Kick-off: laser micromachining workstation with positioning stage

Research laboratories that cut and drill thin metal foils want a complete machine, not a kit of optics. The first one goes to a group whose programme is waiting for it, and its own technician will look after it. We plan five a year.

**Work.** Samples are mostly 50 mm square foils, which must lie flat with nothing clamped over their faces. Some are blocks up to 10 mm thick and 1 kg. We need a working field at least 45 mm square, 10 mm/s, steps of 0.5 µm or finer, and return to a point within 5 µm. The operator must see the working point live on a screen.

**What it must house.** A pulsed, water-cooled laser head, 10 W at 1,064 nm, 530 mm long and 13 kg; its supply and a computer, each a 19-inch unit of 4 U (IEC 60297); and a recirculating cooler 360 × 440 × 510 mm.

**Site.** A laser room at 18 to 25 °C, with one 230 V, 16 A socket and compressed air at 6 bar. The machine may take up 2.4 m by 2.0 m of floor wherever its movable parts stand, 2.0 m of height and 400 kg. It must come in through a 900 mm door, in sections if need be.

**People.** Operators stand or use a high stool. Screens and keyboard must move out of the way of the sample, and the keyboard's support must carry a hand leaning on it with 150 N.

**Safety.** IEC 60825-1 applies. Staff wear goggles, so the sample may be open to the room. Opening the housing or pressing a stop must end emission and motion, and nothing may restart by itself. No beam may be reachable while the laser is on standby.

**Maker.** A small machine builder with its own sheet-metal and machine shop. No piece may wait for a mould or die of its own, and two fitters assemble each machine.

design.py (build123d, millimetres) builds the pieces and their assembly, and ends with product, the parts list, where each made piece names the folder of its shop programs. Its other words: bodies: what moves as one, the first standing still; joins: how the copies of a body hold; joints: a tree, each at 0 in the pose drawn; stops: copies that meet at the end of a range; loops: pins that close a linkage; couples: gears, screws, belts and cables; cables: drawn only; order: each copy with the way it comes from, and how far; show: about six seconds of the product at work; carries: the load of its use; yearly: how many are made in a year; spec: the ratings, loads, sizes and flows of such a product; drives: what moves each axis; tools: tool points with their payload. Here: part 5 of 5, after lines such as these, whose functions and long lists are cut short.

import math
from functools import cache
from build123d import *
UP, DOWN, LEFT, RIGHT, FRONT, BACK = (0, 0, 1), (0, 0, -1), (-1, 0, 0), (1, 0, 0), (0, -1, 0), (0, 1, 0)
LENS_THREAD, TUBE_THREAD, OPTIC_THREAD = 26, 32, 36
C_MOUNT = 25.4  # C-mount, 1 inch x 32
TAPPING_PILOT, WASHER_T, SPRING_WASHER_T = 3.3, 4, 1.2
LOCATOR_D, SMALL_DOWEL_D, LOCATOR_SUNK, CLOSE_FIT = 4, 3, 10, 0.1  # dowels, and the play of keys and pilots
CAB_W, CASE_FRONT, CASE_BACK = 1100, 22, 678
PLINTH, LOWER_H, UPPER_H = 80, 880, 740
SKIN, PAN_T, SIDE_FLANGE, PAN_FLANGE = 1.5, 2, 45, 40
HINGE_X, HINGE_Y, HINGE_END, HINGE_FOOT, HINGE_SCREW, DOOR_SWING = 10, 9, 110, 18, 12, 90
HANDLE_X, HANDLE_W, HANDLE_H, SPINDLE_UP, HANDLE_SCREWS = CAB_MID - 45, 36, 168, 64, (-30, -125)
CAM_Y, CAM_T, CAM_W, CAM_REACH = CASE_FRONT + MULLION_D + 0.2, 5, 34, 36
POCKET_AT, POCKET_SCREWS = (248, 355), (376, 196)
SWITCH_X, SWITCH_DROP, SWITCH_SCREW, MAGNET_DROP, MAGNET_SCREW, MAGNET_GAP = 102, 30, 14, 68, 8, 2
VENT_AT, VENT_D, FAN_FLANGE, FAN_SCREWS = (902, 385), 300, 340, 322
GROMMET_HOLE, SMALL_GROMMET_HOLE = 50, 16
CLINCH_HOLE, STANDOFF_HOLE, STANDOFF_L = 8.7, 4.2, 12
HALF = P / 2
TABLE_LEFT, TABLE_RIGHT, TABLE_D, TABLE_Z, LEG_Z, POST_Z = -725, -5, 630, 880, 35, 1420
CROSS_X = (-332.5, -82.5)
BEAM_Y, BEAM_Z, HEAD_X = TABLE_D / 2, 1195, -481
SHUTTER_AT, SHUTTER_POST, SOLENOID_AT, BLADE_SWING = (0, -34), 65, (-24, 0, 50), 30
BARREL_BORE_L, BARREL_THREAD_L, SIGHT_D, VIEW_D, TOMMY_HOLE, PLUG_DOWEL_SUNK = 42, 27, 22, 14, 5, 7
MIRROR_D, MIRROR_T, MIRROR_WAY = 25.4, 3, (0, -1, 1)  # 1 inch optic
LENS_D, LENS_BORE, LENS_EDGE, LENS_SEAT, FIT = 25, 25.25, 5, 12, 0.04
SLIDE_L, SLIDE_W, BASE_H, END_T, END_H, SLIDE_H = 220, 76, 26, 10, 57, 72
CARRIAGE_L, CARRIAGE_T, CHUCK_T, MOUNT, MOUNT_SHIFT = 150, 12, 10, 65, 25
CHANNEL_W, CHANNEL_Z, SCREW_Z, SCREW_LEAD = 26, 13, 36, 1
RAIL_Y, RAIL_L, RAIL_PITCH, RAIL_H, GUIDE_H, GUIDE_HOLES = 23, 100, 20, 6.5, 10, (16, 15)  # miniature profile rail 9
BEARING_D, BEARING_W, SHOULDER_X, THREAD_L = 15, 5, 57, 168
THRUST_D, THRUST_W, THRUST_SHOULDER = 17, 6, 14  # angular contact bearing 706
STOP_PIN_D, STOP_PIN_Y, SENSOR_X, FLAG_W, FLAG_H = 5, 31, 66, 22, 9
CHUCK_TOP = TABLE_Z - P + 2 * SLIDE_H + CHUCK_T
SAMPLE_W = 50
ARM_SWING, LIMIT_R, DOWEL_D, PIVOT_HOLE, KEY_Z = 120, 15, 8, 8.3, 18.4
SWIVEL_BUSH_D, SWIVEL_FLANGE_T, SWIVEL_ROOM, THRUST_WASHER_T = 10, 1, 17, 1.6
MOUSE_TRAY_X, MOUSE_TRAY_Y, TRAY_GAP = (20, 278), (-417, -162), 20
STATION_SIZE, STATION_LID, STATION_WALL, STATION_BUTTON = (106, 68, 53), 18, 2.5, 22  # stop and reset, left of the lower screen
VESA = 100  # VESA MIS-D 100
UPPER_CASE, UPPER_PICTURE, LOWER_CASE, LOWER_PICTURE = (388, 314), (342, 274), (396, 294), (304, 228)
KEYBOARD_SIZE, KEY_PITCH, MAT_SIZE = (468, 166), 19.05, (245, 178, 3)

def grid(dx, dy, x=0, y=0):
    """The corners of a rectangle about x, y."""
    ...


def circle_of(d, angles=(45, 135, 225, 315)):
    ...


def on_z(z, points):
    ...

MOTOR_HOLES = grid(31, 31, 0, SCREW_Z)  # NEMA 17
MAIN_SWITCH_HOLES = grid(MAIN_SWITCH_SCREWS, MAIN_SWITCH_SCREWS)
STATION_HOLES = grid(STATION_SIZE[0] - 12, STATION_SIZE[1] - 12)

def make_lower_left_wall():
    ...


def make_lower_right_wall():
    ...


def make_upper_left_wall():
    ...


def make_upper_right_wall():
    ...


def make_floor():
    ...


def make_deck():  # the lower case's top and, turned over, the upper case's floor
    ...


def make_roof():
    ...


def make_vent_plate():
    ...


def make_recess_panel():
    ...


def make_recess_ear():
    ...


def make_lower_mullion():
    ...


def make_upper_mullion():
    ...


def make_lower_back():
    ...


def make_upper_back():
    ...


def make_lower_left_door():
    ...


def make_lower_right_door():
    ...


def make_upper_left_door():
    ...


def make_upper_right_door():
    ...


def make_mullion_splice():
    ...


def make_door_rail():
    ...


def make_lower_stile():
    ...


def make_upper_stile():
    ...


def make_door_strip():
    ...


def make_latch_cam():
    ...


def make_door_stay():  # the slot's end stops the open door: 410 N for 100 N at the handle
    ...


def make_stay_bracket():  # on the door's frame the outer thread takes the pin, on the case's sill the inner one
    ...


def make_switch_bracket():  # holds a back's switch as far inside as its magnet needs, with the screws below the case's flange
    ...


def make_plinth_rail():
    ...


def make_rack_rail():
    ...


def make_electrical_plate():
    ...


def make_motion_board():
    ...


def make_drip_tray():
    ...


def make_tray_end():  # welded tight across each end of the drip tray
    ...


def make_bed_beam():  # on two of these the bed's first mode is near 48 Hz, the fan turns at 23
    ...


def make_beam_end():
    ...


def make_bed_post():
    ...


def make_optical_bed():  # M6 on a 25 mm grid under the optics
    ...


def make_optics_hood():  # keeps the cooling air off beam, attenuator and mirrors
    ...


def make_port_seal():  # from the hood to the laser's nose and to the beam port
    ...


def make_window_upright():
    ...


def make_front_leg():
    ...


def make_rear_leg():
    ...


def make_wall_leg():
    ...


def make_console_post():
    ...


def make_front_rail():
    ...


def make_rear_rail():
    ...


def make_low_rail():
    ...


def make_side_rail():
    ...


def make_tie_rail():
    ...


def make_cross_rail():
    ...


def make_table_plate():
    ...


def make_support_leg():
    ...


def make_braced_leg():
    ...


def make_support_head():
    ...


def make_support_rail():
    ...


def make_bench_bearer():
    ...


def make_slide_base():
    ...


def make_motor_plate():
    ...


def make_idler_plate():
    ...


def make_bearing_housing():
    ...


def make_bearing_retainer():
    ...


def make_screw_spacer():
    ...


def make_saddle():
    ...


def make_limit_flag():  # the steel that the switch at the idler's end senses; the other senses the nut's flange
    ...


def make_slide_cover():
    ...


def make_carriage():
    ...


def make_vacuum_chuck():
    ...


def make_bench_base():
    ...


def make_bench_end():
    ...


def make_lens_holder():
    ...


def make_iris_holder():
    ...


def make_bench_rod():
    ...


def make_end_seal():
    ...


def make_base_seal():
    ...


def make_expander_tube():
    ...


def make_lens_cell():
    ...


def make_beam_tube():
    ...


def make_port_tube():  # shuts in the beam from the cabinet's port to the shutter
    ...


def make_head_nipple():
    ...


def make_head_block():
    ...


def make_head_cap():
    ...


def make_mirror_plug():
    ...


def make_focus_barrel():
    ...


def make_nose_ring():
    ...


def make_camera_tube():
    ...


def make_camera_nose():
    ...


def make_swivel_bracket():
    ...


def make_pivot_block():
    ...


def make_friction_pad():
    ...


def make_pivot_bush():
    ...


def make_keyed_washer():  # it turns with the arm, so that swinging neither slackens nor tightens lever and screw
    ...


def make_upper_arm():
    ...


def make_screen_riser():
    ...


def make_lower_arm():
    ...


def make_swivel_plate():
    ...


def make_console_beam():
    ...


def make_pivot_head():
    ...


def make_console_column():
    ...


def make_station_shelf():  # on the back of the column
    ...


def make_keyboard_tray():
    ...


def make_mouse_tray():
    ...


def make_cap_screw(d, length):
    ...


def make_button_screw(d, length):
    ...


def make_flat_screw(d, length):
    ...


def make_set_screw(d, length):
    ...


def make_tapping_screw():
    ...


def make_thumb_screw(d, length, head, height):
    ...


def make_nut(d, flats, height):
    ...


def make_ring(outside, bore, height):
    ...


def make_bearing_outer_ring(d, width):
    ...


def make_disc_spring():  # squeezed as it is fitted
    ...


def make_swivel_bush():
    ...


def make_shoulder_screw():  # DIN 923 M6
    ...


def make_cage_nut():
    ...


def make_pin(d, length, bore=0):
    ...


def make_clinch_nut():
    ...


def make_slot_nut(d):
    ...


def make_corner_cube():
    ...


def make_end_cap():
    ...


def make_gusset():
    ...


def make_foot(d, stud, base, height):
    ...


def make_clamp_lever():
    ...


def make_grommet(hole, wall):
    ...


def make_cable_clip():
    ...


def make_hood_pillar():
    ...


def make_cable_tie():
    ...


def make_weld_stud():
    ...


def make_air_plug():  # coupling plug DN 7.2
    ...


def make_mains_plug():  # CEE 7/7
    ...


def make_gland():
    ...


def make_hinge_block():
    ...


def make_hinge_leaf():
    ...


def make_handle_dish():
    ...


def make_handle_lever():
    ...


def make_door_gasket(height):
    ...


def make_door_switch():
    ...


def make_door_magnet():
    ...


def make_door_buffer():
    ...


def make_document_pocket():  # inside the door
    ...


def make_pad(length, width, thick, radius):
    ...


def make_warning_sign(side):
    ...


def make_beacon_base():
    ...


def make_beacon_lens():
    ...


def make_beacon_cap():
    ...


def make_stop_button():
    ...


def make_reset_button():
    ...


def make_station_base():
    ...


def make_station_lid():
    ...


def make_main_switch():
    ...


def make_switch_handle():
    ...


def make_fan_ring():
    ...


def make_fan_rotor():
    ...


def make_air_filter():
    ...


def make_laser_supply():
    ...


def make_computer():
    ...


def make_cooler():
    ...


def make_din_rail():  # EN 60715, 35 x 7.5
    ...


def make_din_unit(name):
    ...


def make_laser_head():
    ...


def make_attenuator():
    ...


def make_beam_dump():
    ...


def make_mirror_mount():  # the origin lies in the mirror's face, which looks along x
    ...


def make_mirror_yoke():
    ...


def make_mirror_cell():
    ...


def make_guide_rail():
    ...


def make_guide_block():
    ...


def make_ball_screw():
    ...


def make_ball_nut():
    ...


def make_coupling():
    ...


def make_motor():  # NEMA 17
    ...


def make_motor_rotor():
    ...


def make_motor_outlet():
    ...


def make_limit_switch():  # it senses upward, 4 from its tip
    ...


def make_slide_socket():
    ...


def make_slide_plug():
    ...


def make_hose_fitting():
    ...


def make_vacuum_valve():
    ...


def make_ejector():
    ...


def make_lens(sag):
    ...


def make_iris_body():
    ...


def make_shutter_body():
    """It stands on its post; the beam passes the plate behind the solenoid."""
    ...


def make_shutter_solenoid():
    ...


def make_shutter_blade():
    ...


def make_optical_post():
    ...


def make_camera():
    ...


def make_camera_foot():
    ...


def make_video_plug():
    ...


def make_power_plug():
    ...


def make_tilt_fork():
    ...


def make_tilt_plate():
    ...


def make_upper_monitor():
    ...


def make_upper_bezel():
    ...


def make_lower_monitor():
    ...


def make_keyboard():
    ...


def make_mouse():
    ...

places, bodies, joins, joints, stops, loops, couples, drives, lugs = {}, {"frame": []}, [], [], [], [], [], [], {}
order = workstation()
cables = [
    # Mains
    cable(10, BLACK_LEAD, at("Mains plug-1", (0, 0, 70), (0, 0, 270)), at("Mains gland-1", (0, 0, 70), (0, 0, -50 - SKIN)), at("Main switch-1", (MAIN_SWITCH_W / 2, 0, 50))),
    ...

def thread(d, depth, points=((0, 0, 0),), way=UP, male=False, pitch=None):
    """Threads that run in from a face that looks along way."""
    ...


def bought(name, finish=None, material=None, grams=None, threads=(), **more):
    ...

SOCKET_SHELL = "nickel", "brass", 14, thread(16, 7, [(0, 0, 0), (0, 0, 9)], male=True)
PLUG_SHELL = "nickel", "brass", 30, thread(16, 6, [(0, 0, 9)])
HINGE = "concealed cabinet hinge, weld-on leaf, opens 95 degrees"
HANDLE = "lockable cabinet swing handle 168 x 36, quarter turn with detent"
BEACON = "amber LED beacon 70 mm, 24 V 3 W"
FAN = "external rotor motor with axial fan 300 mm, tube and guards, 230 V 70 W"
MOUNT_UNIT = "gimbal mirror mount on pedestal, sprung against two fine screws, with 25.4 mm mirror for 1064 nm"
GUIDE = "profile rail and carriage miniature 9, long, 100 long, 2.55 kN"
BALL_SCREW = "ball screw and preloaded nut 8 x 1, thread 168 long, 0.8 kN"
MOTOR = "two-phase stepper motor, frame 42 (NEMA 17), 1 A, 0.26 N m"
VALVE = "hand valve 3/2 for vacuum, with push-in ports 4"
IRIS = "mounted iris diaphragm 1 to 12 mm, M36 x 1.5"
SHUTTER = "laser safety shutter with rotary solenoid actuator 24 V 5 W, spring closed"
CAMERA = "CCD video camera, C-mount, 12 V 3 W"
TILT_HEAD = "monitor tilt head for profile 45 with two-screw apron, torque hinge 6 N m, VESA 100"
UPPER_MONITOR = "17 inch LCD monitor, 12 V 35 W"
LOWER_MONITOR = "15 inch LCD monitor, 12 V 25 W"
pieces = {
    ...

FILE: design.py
    "Corner cube": bought("cube connector 45, three-way, black", "black paint", "die-cast aluminium", 140),
    "Frame cube": bought("cube connector 45, three-way, bright", "aluminium", "die-cast aluminium", 140),
    "Cube cover": bought("cover plug 24 for cube connector", "black plastic", "pa6", 2),
    "End cap": bought("end cap for profile 45 x 45", "black plastic", "pa6", 8),
    "Gusset": bought("gusset bracket 38 x 38 for profile 45", "aluminium", "die-cast aluminium", 55),
    "Table foot": bought("levelling foot M8 x 30, fixed base 40, 200 kg", "zinc steel", "mild steel", 60, thread(8, 30, [(0, 0, 51)], male=True)),
    "Cabinet foot": bought("levelling foot M12 x 50, fixed base 60, 500 kg", "zinc steel", "mild steel", 170, thread(12, 50, [(0, 0, 75)], male=True)),
    "Clamp lever": bought("adjustable clamping lever 63 with stud M8 x 40", "black plastic", "zinc", 79, thread(8, 40, male=True)),
    "Wall grommet": bought("grommet for hole 50, wall 1.5", "black rubber", "rubber", 7),
    "Deck grommet": bought("grommet for hole 50, wall 4", "black rubber", "rubber", 9),
    "Small grommet": bought("grommet for hole 16, wall 1.5", "black rubber", "rubber", 2),
    "Cable clip": bought("self-adhesive cable tie mount 22 x 22 with tie", "black plastic", "pa6", 1.3),
    "Cable tie": bought("cable tie 3.6 wide", "black plastic", "pa6", 0.2),
    "Tray stud": bought("flanged weld stud M6 x 12, A2", "stainless steel", "stainless steel", 3.3, thread(6, 11, [(0, 0, 12)], male=True)),
    "Weld stud": bought("flanged weld stud M6 x 12", "copper", "mild steel", 3.3, thread(6, 11, [(0, 0, 12)], male=True)),
    "Air plug": bought("compressed air coupling plug DN 7.2 for hose 8", "brass", "brass", 36),
    "Mains plug": bought("earthed mains plug CEE 7/7, 230 V 16 A", "black plastic", "pvc", 60),
    "Mains gland": bought("cable gland M20 x 1.5 with strain relief", "grey plastic", "pa6", 10, thread(20, 10, male=True)),
    "Hinge block": bought(HINGE, "zinc steel", "mild steel", 70, thread(5, 11, [(HINGE_FOOT, CASE_FRONT - HINGE_Y, s * HINGE_SCREW) for s in (-1, 1)], BACK)),
    "Hinge leaf": bought(HINGE, "steel", "mild steel", 35),
    "Handle dish": bought(HANDLE, "black plastic", "pa6", 80, thread(5, 7, [(0, y, 0) for y in HANDLE_SCREWS], DOWN)),
    "Handle lever": bought(HANDLE, "black plastic", "zinc", 110, thread(6, 13.8, [(0, 0, 0.2 - CAM_Y - CAM_T)], DOWN)),
    "Lower gasket": bought("self-adhesive soft PU foam door seal 8 x 8, 2.7 m", "black rubber", "foam", 26),
    "Upper gasket": bought("self-adhesive soft PU foam door seal 8 x 8, 2.4 m", "black rubber", "foam", 23),
    "Door switch": bought("coded magnetic safety switch, two channels, 24 V, closes within 5 mm", "red plastic", "pbt", 70, thread(4, 10, [(s * SWITCH_SCREW, 0, 0) for s in (-1, 1)], FRONT)),
    "Door magnet": bought("coded magnet for safety switch", "red plastic", "pbt", 35, thread(4, 10, [(s * MAGNET_SCREW, 0, 0) for s in (-1, 1)], FRONT)),
    "Door buffer": bought("self-adhesive rubber T section 16 x 20, 22 long", "black rubber", "rubber", 3.3),
    "Voltage sign": bought("self-adhesive warning sign ISO 7010 W012", "#f5c518 plastic", "pvc", 2),
    "Laser sign": bought("self-adhesive warning sign ISO 7010 W004", "#f5c518 plastic", "pvc", 0.7),
    "Laser plate": bought("self-adhesive laser class sign IEC 60825, 105 x 52", "#f5c518 plastic", "pvc", 3.7),
    "Notice": bought("self-adhesive operating notice, A5", "#f4f4f8 plastic", "pvc", 20),
    "Document pocket": bought("document pocket 390 x 210 with four M4 inserts", "grey plastic", "abs", 220, thread(4, 10, on_z(0, grid(*POCKET_SCREWS)), DOWN)),
    "Beacon base": bought(BEACON, "black plastic", "pc", 90, thread(22, 12, male=True)),
    "Beacon lens": bought(BEACON, "#f07800 plastic", "pc", 40),
    "Beacon cap": bought(BEACON, "black plastic", "pc", 25),
    "Stop button": bought("emergency stop button 22 mm, two break contacts, 24 V 3 A", "red plastic", "pa6", 45, thread(22, 14, male=True)),
    "Reset button": bought("push button 22 mm, one make contact, 24 V 3 A", "blue plastic", "pa6", 22, thread(22, 14, male=True)),
    "Station base": bought("base of push button enclosure 106 x 68, with gland and M4 inserts", "light grey plastic", "pc", 75, thread(4, 10, on_z(0, STATION_HOLES), DOWN) + thread(4, 10, on_z(STATION_SIZE[2] - STATION_LID, STATION_HOLES))),
    "Station lid": bought("lid of push button enclosure 106 x 68, two holes 22", "yellow plastic", "pc", 38),
    "Main switch": bought("two-pole rotary main switch 230 V 16 A with earth terminal, four-hole panel mounting", "black plastic", "pa6", 110, thread(4, 10, on_z(0, MAIN_SWITCH_HOLES), DOWN)),
    "Switch handle": bought("padlockable handle 48 x 48 for main switch", "red plastic", "pa6", 25),
    "Fan ring": bought(FAN, "black paint", "mild steel", 2400, thread(4, 6, on_z(0, circle_of(FAN_SCREWS)))),
    "Fan rotor": bought(FAN, "black paint", "mild steel", 700),
    "Air filter": bought("inlet grille with filter mat, 256 x 256", "light grey plastic", "abs", 400),
    "Laser supply": bought("laser diode supply and Q-switch driver, 19 inch 4 U, 230 V 800 W, with key switch, fuses, mains inlets for controls and diode stage, "
                           "two-channel interlock, coolant interlock, lamp output and RS-232 remote control", "light grey paint", "mild steel", 18000),
    "Computer": bought("industrial computer with frame grabber, 19 inch 4 U, 230 V 300 W", "light grey paint", "mild steel", 12000),
    "Cooler": bought("recirculating water cooler 230 V 600 W with pump, tank, filter, flow switch and 40 C cut-out on an interlock socket", "#5b7590 paint", "mild steel", 28000),
    "Mounting rail": bought("top-hat rail EN 60715 35 x 7.5, 420 long", "zinc steel", "mild steel", 150),
    "Isolator": bought("two-pole isolating circuit breaker 230 V 16 A, rail clip", "light grey plastic", "pa6", 220),
    "Mains filter": bought("mains filter 230 V 16 A, rail clip", "aluminium", "aluminium", 300),
    "Contactor": bought("safety contactor 230 V 16 A with mirror contact, coil 24 V, rail clip", "grey plastic", "pa6", 350),
    "Safety relay": bought("two-channel safety relay 24 V with monitored reset input and four safety contacts, rail clip", "yellow plastic", "pa6", 300),
    "Supply 24 V": bought("power supply 230 V to 24 V 5 A, rail clip", "aluminium", "aluminium", 600),
    "Supply 12 V": bought("power supply 230 V to 12 V 10 A with overload protection, rail clip", "aluminium", "aluminium", 600),
    "Terminal row": bought("fused terminal row, 9 ways, 230 V 16 A, rail clip", "grey plastic", "pa6", 200),
    "Fuse row": bought("fuse terminal row 12 V, three ways, 1 A, 4 A and 4 A, rail clip", "grey plastic", "pa6", 70),
    "Earth lug": bought("ring terminal M6 for earth wires", "tin", "copper", 0.7),
    "Laser head": bought("Q-switched diode-pumped laser head 1064 nm 10 W, water-cooled, with coaxial red pilot beam under 1 mW", "light grey paint", "aluminium", 13000),
    "Attenuator": bought("variable attenuator 1064 nm, half-wave plate and polariser", "black paint", "aluminium", 420),
    "Beam dump": bought("finned beam dump 20 W on foot", "black paint", "aluminium", 140),
    "Mirror mount": bought(MOUNT_UNIT, "black paint", "aluminium", 150),
    "Mirror yoke": bought(MOUNT_UNIT, "black paint", "aluminium", 45),
    "Mirror cell": bought(MOUNT_UNIT, "black paint", "aluminium", 36),
    "Guide rail": bought(GUIDE, "ground steel", "bearing steel", 38),
    "Guide block": bought(GUIDE, "ground steel", "bearing steel", 26, thread(3, 3, on_z(GUIDE_H, grid(*GUIDE_HOLES)))),
    "Ball screw": bought(BALL_SCREW, "bright steel", "bearing steel", 72, thread(6, 8, [(0, 0, THREAD_L + 36)], male=True, pitch=0.75)),
    "Ball nut": bought(BALL_SCREW, "grey steel", "bearing steel", 19),
    "Coupling": bought("bellows coupling 16 x 20, bores 4 and 5, 0.5 N m", "stainless steel", "stainless steel", 12, thread(3, 6, [(0, 8, 3.2)], BACK) + thread(3, 5.5, [(0, 8, 16.8)], BACK)),
    "Motor": bought(MOTOR, "#7d8a99 paint", "die-cast aluminium", 170, thread(3, 4.5, [(y, z - SCREW_Z, 0) for y, z in MOTOR_HOLES])),
    "Motor rotor": bought(MOTOR, "ground steel", "stainless steel", 50),
    "Motor outlet": bought(MOTOR, "black plastic", "pa6", 1.4),
    "Limit switch": bought("inductive limit switch 26 x 10 x 8, range 3 mm, 24 V, NPN", "black plastic", "pbt", 5),
    "Slide socket": bought("round panel socket M16, 4 pins, 5 A, keyed", *SOCKET_SHELL),
    "Slide plug": bought("round angle plug M16, 4 pins, 5 A", *PLUG_SHELL),
    "Limit socket": bought("round panel socket M16, 5 pins, 5 A, keyed", *SOCKET_SHELL),
    "Limit plug": bought("round angle plug M16, 5 pins, 5 A", *PLUG_SHELL),
    "Interlock socket": bought("round panel socket M16, 6 pins, 5 A, keyed", *SOCKET_SHELL),
    "Interlock plug": bought("round angle plug M16, 6 pins, 5 A", *PLUG_SHELL),
    "Hose fitting": bought("push-in fitting M5 for hose 4", "black plastic", "brass", 4, thread(5, 4, male=True)),
    "Vacuum valve": bought(VALVE, "aluminium", "aluminium", 140),
    "Valve knob": bought(VALVE, "#2a4fa8 plastic", "pa6", 3),
    "Ejector": bought("vacuum ejector with regulator and gauge, 6 bar", "#2c3a78 paint", "aluminium", 380),
    "Sample": bought("stainless foil sample 50 x 50", "stainless steel", "stainless steel", 10, prop=True),
    "Collimating lens": bought("fused silica lens 25 mm, plano-convex, f 250 mm, coated 1064 nm", "clear", "glass", 6),
    "Diverging lens": bought("fused silica lens 25 mm, plano-concave, f -50 mm, coated 1064 nm", "clear", "glass", 5),
    "Objective lens": bought("laser focusing doublet 25 mm, f 56 mm, coated 1064 nm", "clear", "glass", 8),
    "Camera lens": bought("camera doublet 25 mm, f 80 mm", "clear", "glass", 8),
    "Blocking filter": bought("blocking filter 1064 nm, 25 x 2", "clear", "glass", 2.5),
    "Cover glass": bought("protective window 25 x 2, coated 1064 nm", "clear", "glass", 2.2),
    "Dichroic mirror": bought("dichroic mirror 25.4 x 3, reflects 1064 nm at 45 degrees", "clear", "glass", 3.4),
    "Retaining ring": bought("lens retaining ring M26 x 0.75", "black paint", "aluminium", 1.2, thread(LENS_THREAD, 3, way=DOWN, male=True)),
    "Iris body": bought(IRIS, "aluminium", "aluminium", 110, thread(OPTIC_THREAD, 6.5, way=DOWN, male=True)),
    "Iris ring": bought(IRIS, "black paint", "aluminium", 40),
    "Shutter body": bought(SHUTTER, "#d2691e paint", "aluminium", 220, thread(6, 10, way=DOWN)),
    "Shutter solenoid": bought(SHUTTER, "#17458f paint", "mild steel", 240),
    "Shutter blade": bought(SHUTTER, "blackened steel", "stainless steel", 8.5),
    "Optical post": bought("pedestal post 25 x 65, M6", "stainless steel", "stainless steel", 255, thread(6, 14, way=DOWN) + thread(6, 8, [(0, 0, SHUTTER_POST + 8)], male=True)),
    "Camera": bought(CAMERA, "#e4e2d6 paint", "aluminium", 380, thread(C_MOUNT, 5, way=DOWN)),
    "Camera foot": bought(CAMERA, "black plastic", "abs", 2),
    "Camera side cover": bought(CAMERA, "#4a4a48 plastic", "abs", 10),
    "Video plug": bought("BNC plug with boot", "black plastic", "pvc", 10),
    "Power plug": bought("angled DC plug 5.5 x 2.1", "black plastic", "pvc", 4),
    "Tilt fork": bought(TILT_HEAD, "aluminium", "die-cast aluminium", 150),
    "Tilt plate": bought(TILT_HEAD, "aluminium", "die-cast aluminium", 260),
    "Upper monitor": bought(UPPER_MONITOR, "black plastic", "abs", 1900, thread(4, 10, on_z(0, grid(VESA, VESA)), DOWN)),
    "Upper bezel": bought(UPPER_MONITOR, "#c4c5c8 plastic", "abs", 200),
    "Upper screen": bought(UPPER_MONITOR, "#3a3f3d plastic", "pc", 1100),
    "Lower monitor": bought(LOWER_MONITOR, "#f2f2ee plastic", "abs", 2000, thread(4, 10, on_z(0, grid(VESA, VESA)), DOWN)),
    "Lower screen": bought(LOWER_MONITOR, "#77655a plastic", "pc", 800),
    "Keyboard": bought("computer keyboard, USB", "#e6e2d6 plastic", "abs", 900),
    "Mouse": bought("computer mouse, USB", "#e8e8e4 plastic", "abs", 90),
    "Mouse mat": bought("mouse mat 245 x 178", "#d8202e plastic", "pvc", 70),
}

if __name__ == "__main__":

    def copies(name, piece):
        return [place * piece for place in places[name]]

    assembly = Compound(children=[
        *copies("Floor", make_floor()),  # Floor
        *copies("Deck", make_deck()),  # Deck
        *copies("Roof", make_roof()),  # Roof
        *copies("Vent plate", make_vent_plate()),  # Vent plate
        *copies("Lower left wall", make_lower_left_wall()),  # Lower left wall
        *copies("Lower right wall", make_lower_right_wall()),  # Lower right wall
        *copies("Upper left wall", make_upper_left_wall()),  # Upper left wall
        *copies("Upper right wall", make_upper_right_wall()),  # Upper right wall
        *copies("Lower mullion", make_lower_mullion()),  # Lower mullion
        *copies("Upper mullion", make_upper_mullion()),  # Upper mullion
        *copies("Lower back", make_lower_back()),  # Lower back
        *copies("Upper back", make_upper_back()),  # Upper back
        *copies("Lower left door", make_lower_left_door()),  # Lower left door
        *copies("Lower right door", make_lower_right_door()),  # Lower right door
        *copies("Upper left door", make_upper_left_door()),  # Upper left door
        *copies("Upper right door", make_upper_right_door()),  # Upper right door
        *copies("Rack rail", make_rack_rail()),  # Rack rail
        *copies("Door strip", make_door_strip()),  # Door strip
        *copies("Mullion splice", make_mullion_splice()),  # Mullion splice
        *copies("Recess panel", make_recess_panel()),  # Recess panel
        *copies("Recess ear", make_recess_ear()),  # Recess ear
        *copies("Plinth rail", make_plinth_rail()),  # Plinth rail
        *copies("Door rail", make_door_rail()),  # Door rail
        *copies("Lower stile", make_lower_stile()),  # Lower stile
        *copies("Upper stile", make_upper_stile()),  # Upper stile
        *copies("Electrical plate", make_electrical_plate()),  # Electrical plate
        *copies("Drip tray", make_drip_tray()),  # Drip tray
        *copies("Tray end", make_tray_end()),  # Tray end
        *copies("Latch cam", make_latch_cam()),  # Latch cam
        *copies("Bench rod", make_bench_rod()),  # Bench rod
        *copies("Screw spacer", make_screw_spacer()),  # Screw spacer
        *copies("Motion board", make_motion_board()),  # Motion board
        *copies("Window upright", make_window_upright()),  # Window upright
        *copies("Front leg", make_front_leg()),  # Front leg
        *copies("Rear leg", make_rear_leg()),  # Rear leg
        *copies("Wall leg", make_wall_leg()),  # Wall leg
        *copies("Console post", make_console_post()),  # Console post
        *copies("Front rail", make_front_rail()),  # Front rail
        *copies("Rear rail", make_rear_rail()),  # Rear rail
        *copies("Low rail", make_low_rail()),  # Low rail
        *copies("Side rail", make_side_rail()),  # Side rail
        *copies("Tie rail", make_tie_rail()),  # Tie rail
        *copies("Cross rail", make_cross_rail()),  # Cross rail
        *copies("Support leg", make_support_leg()),  # Support leg
        *copies("Support head", make_support_head()),  # Support head
        *copies("Support rail", make_support_rail()),  # Support rail
        *copies("Bench bearer", make_bench_bearer()),  # Bench bearer
        *copies("Upper arm", make_upper_arm()),  # Upper arm
        *copies("Screen riser", make_screen_riser()),  # Screen riser
        *copies("Lower arm", make_lower_arm()),  # Lower arm
        *copies("Console beam", make_console_beam()),  # Console beam
        *copies("Pivot head", make_pivot_head()),  # Pivot head
        *copies("Console column", make_console_column()),  # Console column
        *copies("Bed post", make_bed_post()),  # Bed post
        *copies("Optical bed", make_optical_bed()),  # Optical bed
        *copies("Slide base", make_slide_base()),  # Slide base
        *copies("Bearing housing", make_bearing_housing()),  # Bearing housing
        *copies("Bearing retainer", make_bearing_retainer()),  # Bearing retainer
        *copies("Saddle", make_saddle()),  # Saddle
        *copies("Carriage", make_carriage()),  # Carriage
        *copies("Vacuum chuck", make_vacuum_chuck()),  # Vacuum chuck
        *copies("Bench base", make_bench_base()),  # Bench base
        *copies("Bench end", make_bench_end()),  # Bench end
        *copies("Lens holder", make_lens_holder()),  # Lens holder
        *copies("Iris holder", make_iris_holder()),  # Iris holder
        *copies("Expander tube", make_expander_tube()),  # Expander tube
        *copies("Head cap", make_head_cap()),  # Head cap
        *copies("Mirror plug", make_mirror_plug()),  # Mirror plug
        *copies("Swivel bracket", make_swivel_bracket()),  # Swivel bracket
        *copies("Pivot block", make_pivot_block()),  # Pivot block
        *copies("Swivel plate", make_swivel_plate()),  # Swivel plate
        *copies("Table plate", make_table_plate()),  # Table plate
        *copies("Lens cell", make_lens_cell()),  # Lens cell
        *copies("Motor plate", make_motor_plate()),  # Motor plate
        *copies("Idler plate", make_idler_plate()),  # Idler plate
        *copies("Slide cover", make_slide_cover()),  # Slide cover
        *copies("Beam tube", make_beam_tube()),  # Beam tube
        *copies("Head nipple", make_head_nipple()),  # Head nipple
        *copies("Head block", make_head_block()),  # Head block
        *copies("Focus barrel", make_focus_barrel()),  # Focus barrel
        *copies("Camera tube", make_camera_tube()),  # Camera tube
        *copies("Camera nose", make_camera_nose()),  # Camera nose
        *copies("Nose ring", make_nose_ring()),  # Nose ring
        *copies("Pivot bush", make_pivot_bush()),  # Pivot bush
        *copies("Friction pad", make_friction_pad()),  # Friction pad
        *copies("End seal", make_end_seal()),  # End seal
        *copies("Base seal", make_base_seal()),  # Base seal
        *copies("Keyboard tray", make_keyboard_tray()),  # Keyboard tray
        *copies("Mouse tray", make_mouse_tray()),  # Mouse tray
        *copies("Station shelf", make_station_shelf()),  # Station shelf
        *copies("Door stay", make_door_stay()),  # Door stay
        *copies("Stay bracket", make_stay_bracket()),  # Stay bracket
        *copies("Bed beam", make_bed_beam()),  # Bed beam
        *copies("Beam end", make_beam_end()),  # Beam end
        *copies("Braced leg", make_braced_leg()),  # Braced leg
        *copies("Optics hood", make_optics_hood()),  # Optics hood
        *copies("Port seal", make_port_seal()),  # Port seal
        *copies("Keyed washer", make_keyed_washer()),  # Keyed washer
        *copies("Limit flag", make_limit_flag()),  # Limit flag
        *copies("Port tube", make_port_tube()),  # Port tube
        *copies("Switch bracket", make_switch_bracket()),  # Switch bracket
        *copies("Cap screw M3x8", make_cap_screw(3, 8)),  # Cap screw M3x8
        *copies("Cap screw M3x10", make_cap_screw(3, 10)),  # Cap screw M3x10
        *copies("Cap screw M3x16", make_cap_screw(3, 16)),  # Cap screw M3x16
        *copies("Cap screw M4x12", make_cap_screw(4, 12)),  # Cap screw M4x12
        *copies("Cap screw M4x16", make_cap_screw(4, 16)),  # Cap screw M4x16
        *copies("Cap screw M4x18", make_cap_screw(4, 18)),  # Cap screw M4x18
        *copies("Cap screw M4x20", make_cap_screw(4, 20)),  # Cap screw M4x20
        *copies("Cap screw M4x25", make_cap_screw(4, 25)),  # Cap screw M4x25
        *copies("Cap screw M4x30", make_cap_screw(4, 30)),  # Cap screw M4x30
        *copies("Cap screw M5x8", make_cap_screw(5, 8)),  # Cap screw M5x8
        *copies("Cap screw M5x10", make_cap_screw(5, 10)),  # Cap screw M5x10
        *copies("Cap screw M6x16", make_cap_screw(6, 16)),  # Cap screw M6x16
        *copies("Cap screw M6x20", make_cap_screw(6, 20)),  # Cap screw M6x20
        *copies("Cap screw M6x25", make_cap_screw(6, 25)),  # Cap screw M6x25
        *copies("Cap screw M8x25", make_cap_screw(8, 25)),  # Cap screw M8x25
        *copies("Cap screw M8x45", make_cap_screw(8, 45)),  # Cap screw M8x45
        *copies("Cap screw M8x50", make_cap_screw(8, 50)),  # Cap screw M8x50
        *copies("Cap screw M8x110", make_cap_screw(8, 110)),  # Cap screw M8x110
        *copies("Button screw M3x6", make_button_screw(3, 6)),  # Button screw M3x6
        *copies("Button screw M4x8", make_button_screw(4, 8)),  # Button screw M4x8
        *copies("Button screw M6x12", make_button_screw(6, 12)),  # Button screw M6x12
        *copies("Button screw M6x20", make_button_screw(6, 20)),  # Button screw M6x20
        *copies("Button screw M8x12", make_button_screw(8, 12)),  # Button screw M8x12
        *copies("Button screw M8x20", make_button_screw(8, 20)),  # Button screw M8x20
        *copies("Flat screw M5x16", make_flat_screw(5, 16)),  # Flat screw M5x16
        *copies("Flat screw M5x30", make_flat_screw(5, 30)),  # Flat screw M5x30
        *copies("Flat screw M6x16", make_flat_screw(6, 16)),  # Flat screw M6x16
        *copies("Set screw M3x6", make_set_screw(3, 6)),  # Set screw M3x6
        *copies("Set screw M4x8", make_set_screw(4, 8)),  # Set screw M4x8
        *copies("Set screw M5x8", make_set_screw(5, 8)),  # Set screw M5x8
        *copies("Set screw M5x12", make_set_screw(5, 12)),  # Set screw M5x12
        *copies("Tapping screw", make_tapping_screw()),  # Tapping screw
        *copies("Shoulder screw", make_shoulder_screw()),  # Shoulder screw
        *copies("Nut M8", make_nut(8, 13, 6.8)),  # Nut M8
        *copies("Nut M6", make_nut(6, 10, 5.2)),  # Nut M6
        *copies("Lock nut", make_nut(6, 10, 3)),  # Lock nut
        *copies("Washer M8", make_ring(21, 8.4, WASHER_T)),  # Washer M8
        *copies("Thrust washer", make_ring(16, 8.4, THRUST_WASHER_T)),  # Thrust washer
        *copies("Clinch nut M6", make_clinch_nut()),  # Clinch nut M6
        *copies("Cage nut M6", make_cage_nut()),  # Cage nut M6
        *copies("Standoff", make_ring(STANDOFF_HOLE, 3, STANDOFF_L)),  # Standoff
        *copies("Stop pin", make_pin(STOP_PIN_D, 40)),  # Stop pin
        *copies("Bearing inner ring", make_ring(8.9, 6, BEARING_W)),  # Bearing inner ring
        *copies("Bearing outer ring", make_bearing_outer_ring(BEARING_D, BEARING_W)),  # Bearing outer ring
        *copies("Thrust inner ring", make_ring(8.9, 6, THRUST_W)),  # Thrust inner ring
        *copies("Thrust outer ring", make_bearing_outer_ring(THRUST_D, THRUST_W)),  # Thrust outer ring
        *copies("Spring washer", make_ring(13, 8.4, SPRING_WASHER_T)),  # Spring washer
        *copies("Disc spring", make_disc_spring()),  # Disc spring
        *copies("Swivel bush", make_swivel_bush()),  # Swivel bush
        *copies("Toothed washer", make_ring(11, 6.4, 0.7)),  # Toothed washer
        *copies("Dowel 3x12", make_pin(SMALL_DOWEL_D, 12)),  # Dowel 3x12
        *copies("Dowel 4x16", make_pin(LOCATOR_D, 16)),  # Dowel 4x16
        *copies("Dowel 8x20", make_pin(DOWEL_D, 20)),  # Dowel 8x20
        *copies("Dowel 8x40", make_pin(DOWEL_D, 40)),  # Dowel 8x40
        *copies("Weld nut M8", make_nut(8, 14, 6.5)),  # Weld nut M8
        *copies("Weld nut M12", make_nut(12, 19, 10)),  # Weld nut M12
        *copies("Panel nut", make_nut(22, 27, 5)),  # Panel nut
        *copies("Gland nut", make_nut(20, 26, 5)),  # Gland nut
        *copies("Socket nut", make_nut(16, 19, 3)),  # Socket nut
        *copies("Slot nut M6", make_slot_nut(6)),  # Slot nut M6
        *copies("Slot nut M5", make_slot_nut(5)),  # Slot nut M5
        *copies("Thumb screw", make_thumb_screw(4, 16, 10, 5)),  # Thumb screw
        *copies("Mirror knob", make_thumb_screw(6, 8, 32, 7)),  # Mirror knob
        *copies("Tray spacer", make_ring(12, 5.3, TRAY_GAP)),  # Tray spacer
        *copies("Tie spacer", make_ring(20, 8.4, -TABLE_RIGHT)),  # Tie spacer
        *copies("Strut", make_ring(20, 8.4, -CROSS_X[1] - HALF)),  # Strut
        *copies("Hood pillar", make_hood_pillar()),  # Hood pillar
        *copies("Corner cube", make_corner_cube()),  # Corner cube
        *copies("Frame cube", make_corner_cube()),  # Frame cube
        *copies("Cube cover", make_ring(24, 0, 5)),  # Cube cover
        *copies("End cap", make_end_cap()),  # End cap
        *copies("Gusset", make_gusset()),  # Gusset
        *copies("Table foot", make_foot(8, 30, 40, 21)),  # Table foot
        *copies("Cabinet foot", make_foot(12, 50, 60, 25)),  # Cabinet foot
        *copies("Clamp lever", make_clamp_lever()),  # Clamp lever
        *copies("Wall grommet", make_grommet(GROMMET_HOLE, SKIN)),  # Wall grommet
        *copies("Deck grommet", make_grommet(GROMMET_HOLE, 2 * PAN_T)),  # Deck grommet
        *copies("Small grommet", make_grommet(SMALL_GROMMET_HOLE, SKIN)),  # Small grommet
        *copies("Cable clip", make_cable_clip()),  # Cable clip
        *copies("Cable tie", make_cable_tie()),  # Cable tie
        *copies("Tray stud", make_weld_stud()),  # Tray stud
        *copies("Weld stud", make_weld_stud()),  # Weld stud
        *copies("Air plug", make_air_plug()),  # Air plug
        *copies("Mains plug", make_mains_plug()),  # Mains plug
        *copies("Mains gland", make_gland()),  # Mains gland
        *copies("Hinge block", make_hinge_block()),  # Hinge block
        *copies("Hinge leaf", make_hinge_leaf()),  # Hinge leaf
        *copies("Handle dish", make_handle_dish()),  # Handle dish
        *copies("Handle lever", make_handle_lever()),  # Handle lever
        *copies("Lower gasket", make_door_gasket(LOWER_H)),  # Lower gasket
        *copies("Upper gasket", make_door_gasket(UPPER_H)),  # Upper gasket
        *copies("Door switch", make_door_switch()),  # Door switch
        *copies("Door magnet", make_door_magnet()),  # Door magnet
        *copies("Door buffer", make_door_buffer()),  # Door buffer
        *copies("Voltage sign", make_warning_sign(82)),  # Voltage sign
        *copies("Laser sign", make_warning_sign(50)),  # Laser sign
        *copies("Laser plate", make_pad(105, 52, 0.5, 2)),  # Laser plate
        *copies("Notice", make_pad(148, 210, 0.5, 1)),  # Notice
        *copies("Document pocket", make_document_pocket()),  # Document pocket
        *copies("Beacon base", make_beacon_base()),  # Beacon base
        *copies("Beacon lens", make_beacon_lens()),  # Beacon lens
        *copies("Beacon cap", make_beacon_cap()),  # Beacon cap
        *copies("Stop button", make_stop_button()),  # Stop button
        *copies("Reset button", make_reset_button()),  # Reset button
        *copies("Station base", make_station_base()),  # Station base
        *copies("Station lid", make_station_lid()),  # Station lid
        *copies("Main switch", make_main_switch()),  # Main switch
        *copies("Switch handle", make_switch_handle()),  # Switch handle
        *copies("Fan ring", make_fan_ring()),  # Fan ring
        *copies("Fan rotor", make_fan_rotor()),  # Fan rotor
        *copies("Air filter", make_air_filter()),  # Air filter
        *copies("Laser supply", make_laser_supply()),  # Laser supply
        *copies("Computer", make_computer()),  # Computer

        *copies("Cooler", make_cooler()),  # Cooler
        *copies("Mounting rail", make_din_rail()),  # Mounting rail
        *copies("Isolator", make_din_unit("Isolator")),  # Isolator
        *copies("Mains filter", make_din_unit("Mains filter")),  # Mains filter
        *copies("Contactor", make_din_unit("Contactor")),  # Contactor
        *copies("Safety relay", make_din_unit("Safety relay")),  # Safety relay
        *copies("Supply 24 V", make_din_unit("Supply 24 V")),  # Supply 24 V
        *copies("Supply 12 V", make_din_unit("Supply 12 V")),  # Supply 12 V
        *copies("Terminal row", make_din_unit("Terminal row")),  # Terminal row
        *copies("Fuse row", make_din_unit("Fuse row")),  # Fuse row
        *copies("Earth lug", make_ring(12, 6.4, 1)),  # Earth lug
        *copies("Laser head", make_laser_head()),  # Laser head
        *copies("Attenuator", make_attenuator()),  # Attenuator
        *copies("Beam dump", make_beam_dump()),  # Beam dump
        *copies("Mirror mount", make_mirror_mount()),  # Mirror mount
        *copies("Mirror yoke", make_mirror_yoke()),  # Mirror yoke
        *copies("Mirror cell", make_mirror_cell()),  # Mirror cell
        *copies("Guide rail", make_guide_rail()),  # Guide rail
        *copies("Guide block", make_guide_block()),  # Guide block
        *copies("Ball screw", make_ball_screw()),  # Ball screw
        *copies("Ball nut", make_ball_nut()),  # Ball nut
        *copies("Coupling", make_coupling()),  # Coupling
        *copies("Motor", make_motor()),  # Motor
        *copies("Motor rotor", make_motor_rotor()),  # Motor rotor
        *copies("Motor outlet", make_motor_outlet()),  # Motor outlet
        *copies("Limit switch", make_limit_switch()),  # Limit switch
        *copies("Slide socket", make_slide_socket()),  # Slide socket
        *copies("Slide plug", make_slide_plug()),  # Slide plug
        *copies("Limit socket", make_slide_socket()),  # Limit socket
        *copies("Limit plug", make_slide_plug()),  # Limit plug
        *copies("Interlock socket", make_slide_socket()),  # Interlock socket
        *copies("Interlock plug", make_slide_plug()),  # Interlock plug
        *copies("Hose fitting", make_hose_fitting()),  # Hose fitting
        *copies("Vacuum valve", make_vacuum_valve()),  # Vacuum valve
        *copies("Valve knob", make_pin(10, 26)),  # Valve knob
        *copies("Ejector", make_ejector()),  # Ejector
        *copies("Sample", make_pad(SAMPLE_W, SAMPLE_W, 0.5, 1)),  # Sample
        *copies("Collimating lens", make_lens(0.5)),  # Collimating lens
        *copies("Diverging lens", make_lens(-2.5)),  # Diverging lens
        *copies("Objective lens", make_lens(2.3)),  # Objective lens
        *copies("Camera lens", make_lens(1.6)),  # Camera lens
        *copies("Blocking filter", make_ring(LENS_D, 0, 2)),  # Blocking filter
        *copies("Cover glass", make_ring(LENS_D, 0, 2)),  # Cover glass
        *copies("Dichroic mirror", make_ring(MIRROR_D, 0, MIRROR_T)),  # Dichroic mirror
        *copies("Retaining ring", make_ring(LENS_THREAD, SIGHT_D, 3)),  # Retaining ring
        *copies("Iris body", make_iris_body()),  # Iris body
        *copies("Iris ring", make_pin(54, 10, 12)),  # Iris ring
        *copies("Shutter body", make_shutter_body()),  # Shutter body
        *copies("Shutter solenoid", make_shutter_solenoid()),  # Shutter solenoid
        *copies("Shutter blade", make_shutter_blade()),  # Shutter blade
        *copies("Optical post", make_optical_post()),  # Optical post
        *copies("Camera", make_camera()),  # Camera
        *copies("Camera foot", make_camera_foot()),  # Camera foot
        *copies("Camera side cover", make_pad(36, 56, 7, 2)),  # Camera side cover
        *copies("Video plug", make_video_plug()),  # Video plug
        *copies("Power plug", make_power_plug()),  # Power plug
        *copies("Tilt fork", make_tilt_fork()),  # Tilt fork
        *copies("Tilt plate", make_tilt_plate()),  # Tilt plate
        *copies("Upper monitor", make_upper_monitor()),  # Upper monitor
        *copies("Upper bezel", make_upper_bezel()),  # Upper bezel
        *copies("Upper screen", make_pad(*UPPER_PICTURE, 5, 1)),  # Upper screen
        *copies("Lower monitor", make_lower_monitor()),  # Lower monitor
        *copies("Lower screen", make_pad(*LOWER_PICTURE, 5, 1)),  # Lower screen
        *copies("Keyboard", make_keyboard()),  # Keyboard
        *copies("Mouse", make_mouse()),  # Mouse
        *copies("Mouse mat", make_pad(*MAT_SIZE, 8)),  # Mouse mat
    ])

product = {
    "name": "Laser micromachining workstation",
    "yearly": 5,
    "pieces": pieces,
    "bodies": bodies,
    "joins": joins,
    "joints": joints,
    "stops": stops,
    "loops": loops,
    "couples": couples,
    "drives": drives,
    "tools": [{"on": "Vacuum chuck-1", "at": [HEAD_X, BEAM_Y, CHUCK_TOP], "payload_kg": 1}],
    "cables": cables,
    "order": order,
    "carries": [{"on": ["Vacuum chuck-1"], "newtons": 10}, {"on": ["Keyboard tray-1"], "newtons": 150}],
    "show": [
        {"move": {"y": 25, "x": -25, "focus": 1800}, "seconds": 1},
        {"move": {"focus": 120}, "seconds": 0.6},
        {"move": {"shutter": BLADE_SWING}, "light": True, "seconds": 0.3},
        {"move": {"x": 25, "fan": 720}, "seconds": 1, "steady": True},
        {"move": {"y": -25, "fan": 1440}, "seconds": 1, "steady": True},
        {"move": {"x": -25, "fan": 2160}, "seconds": 1, "steady": True},
        {"move": {"y": 25, "fan": 2880}, "seconds": 1, "steady": True},
        {"move": {"x": 0, "y": 0, "focus": 0, "shutter": 0}, "seconds": 1},
    ],
    "spec": {
        "grams": 300000,
        "volts": 230,
        "watts": 2000,
        "flows": [{"of": "air", "bar": 0.8, "in": [HEAD_X, BEAM_Y, CHUCK_TOP - 1], "out": [HEAD_X, BEAM_Y + SLIDE_W / 2 + 10, CHUCK_TOP - CHUCK_T / 2], "bore": 1.5}],  # 0.8 bar below the room's pressure
    },
}
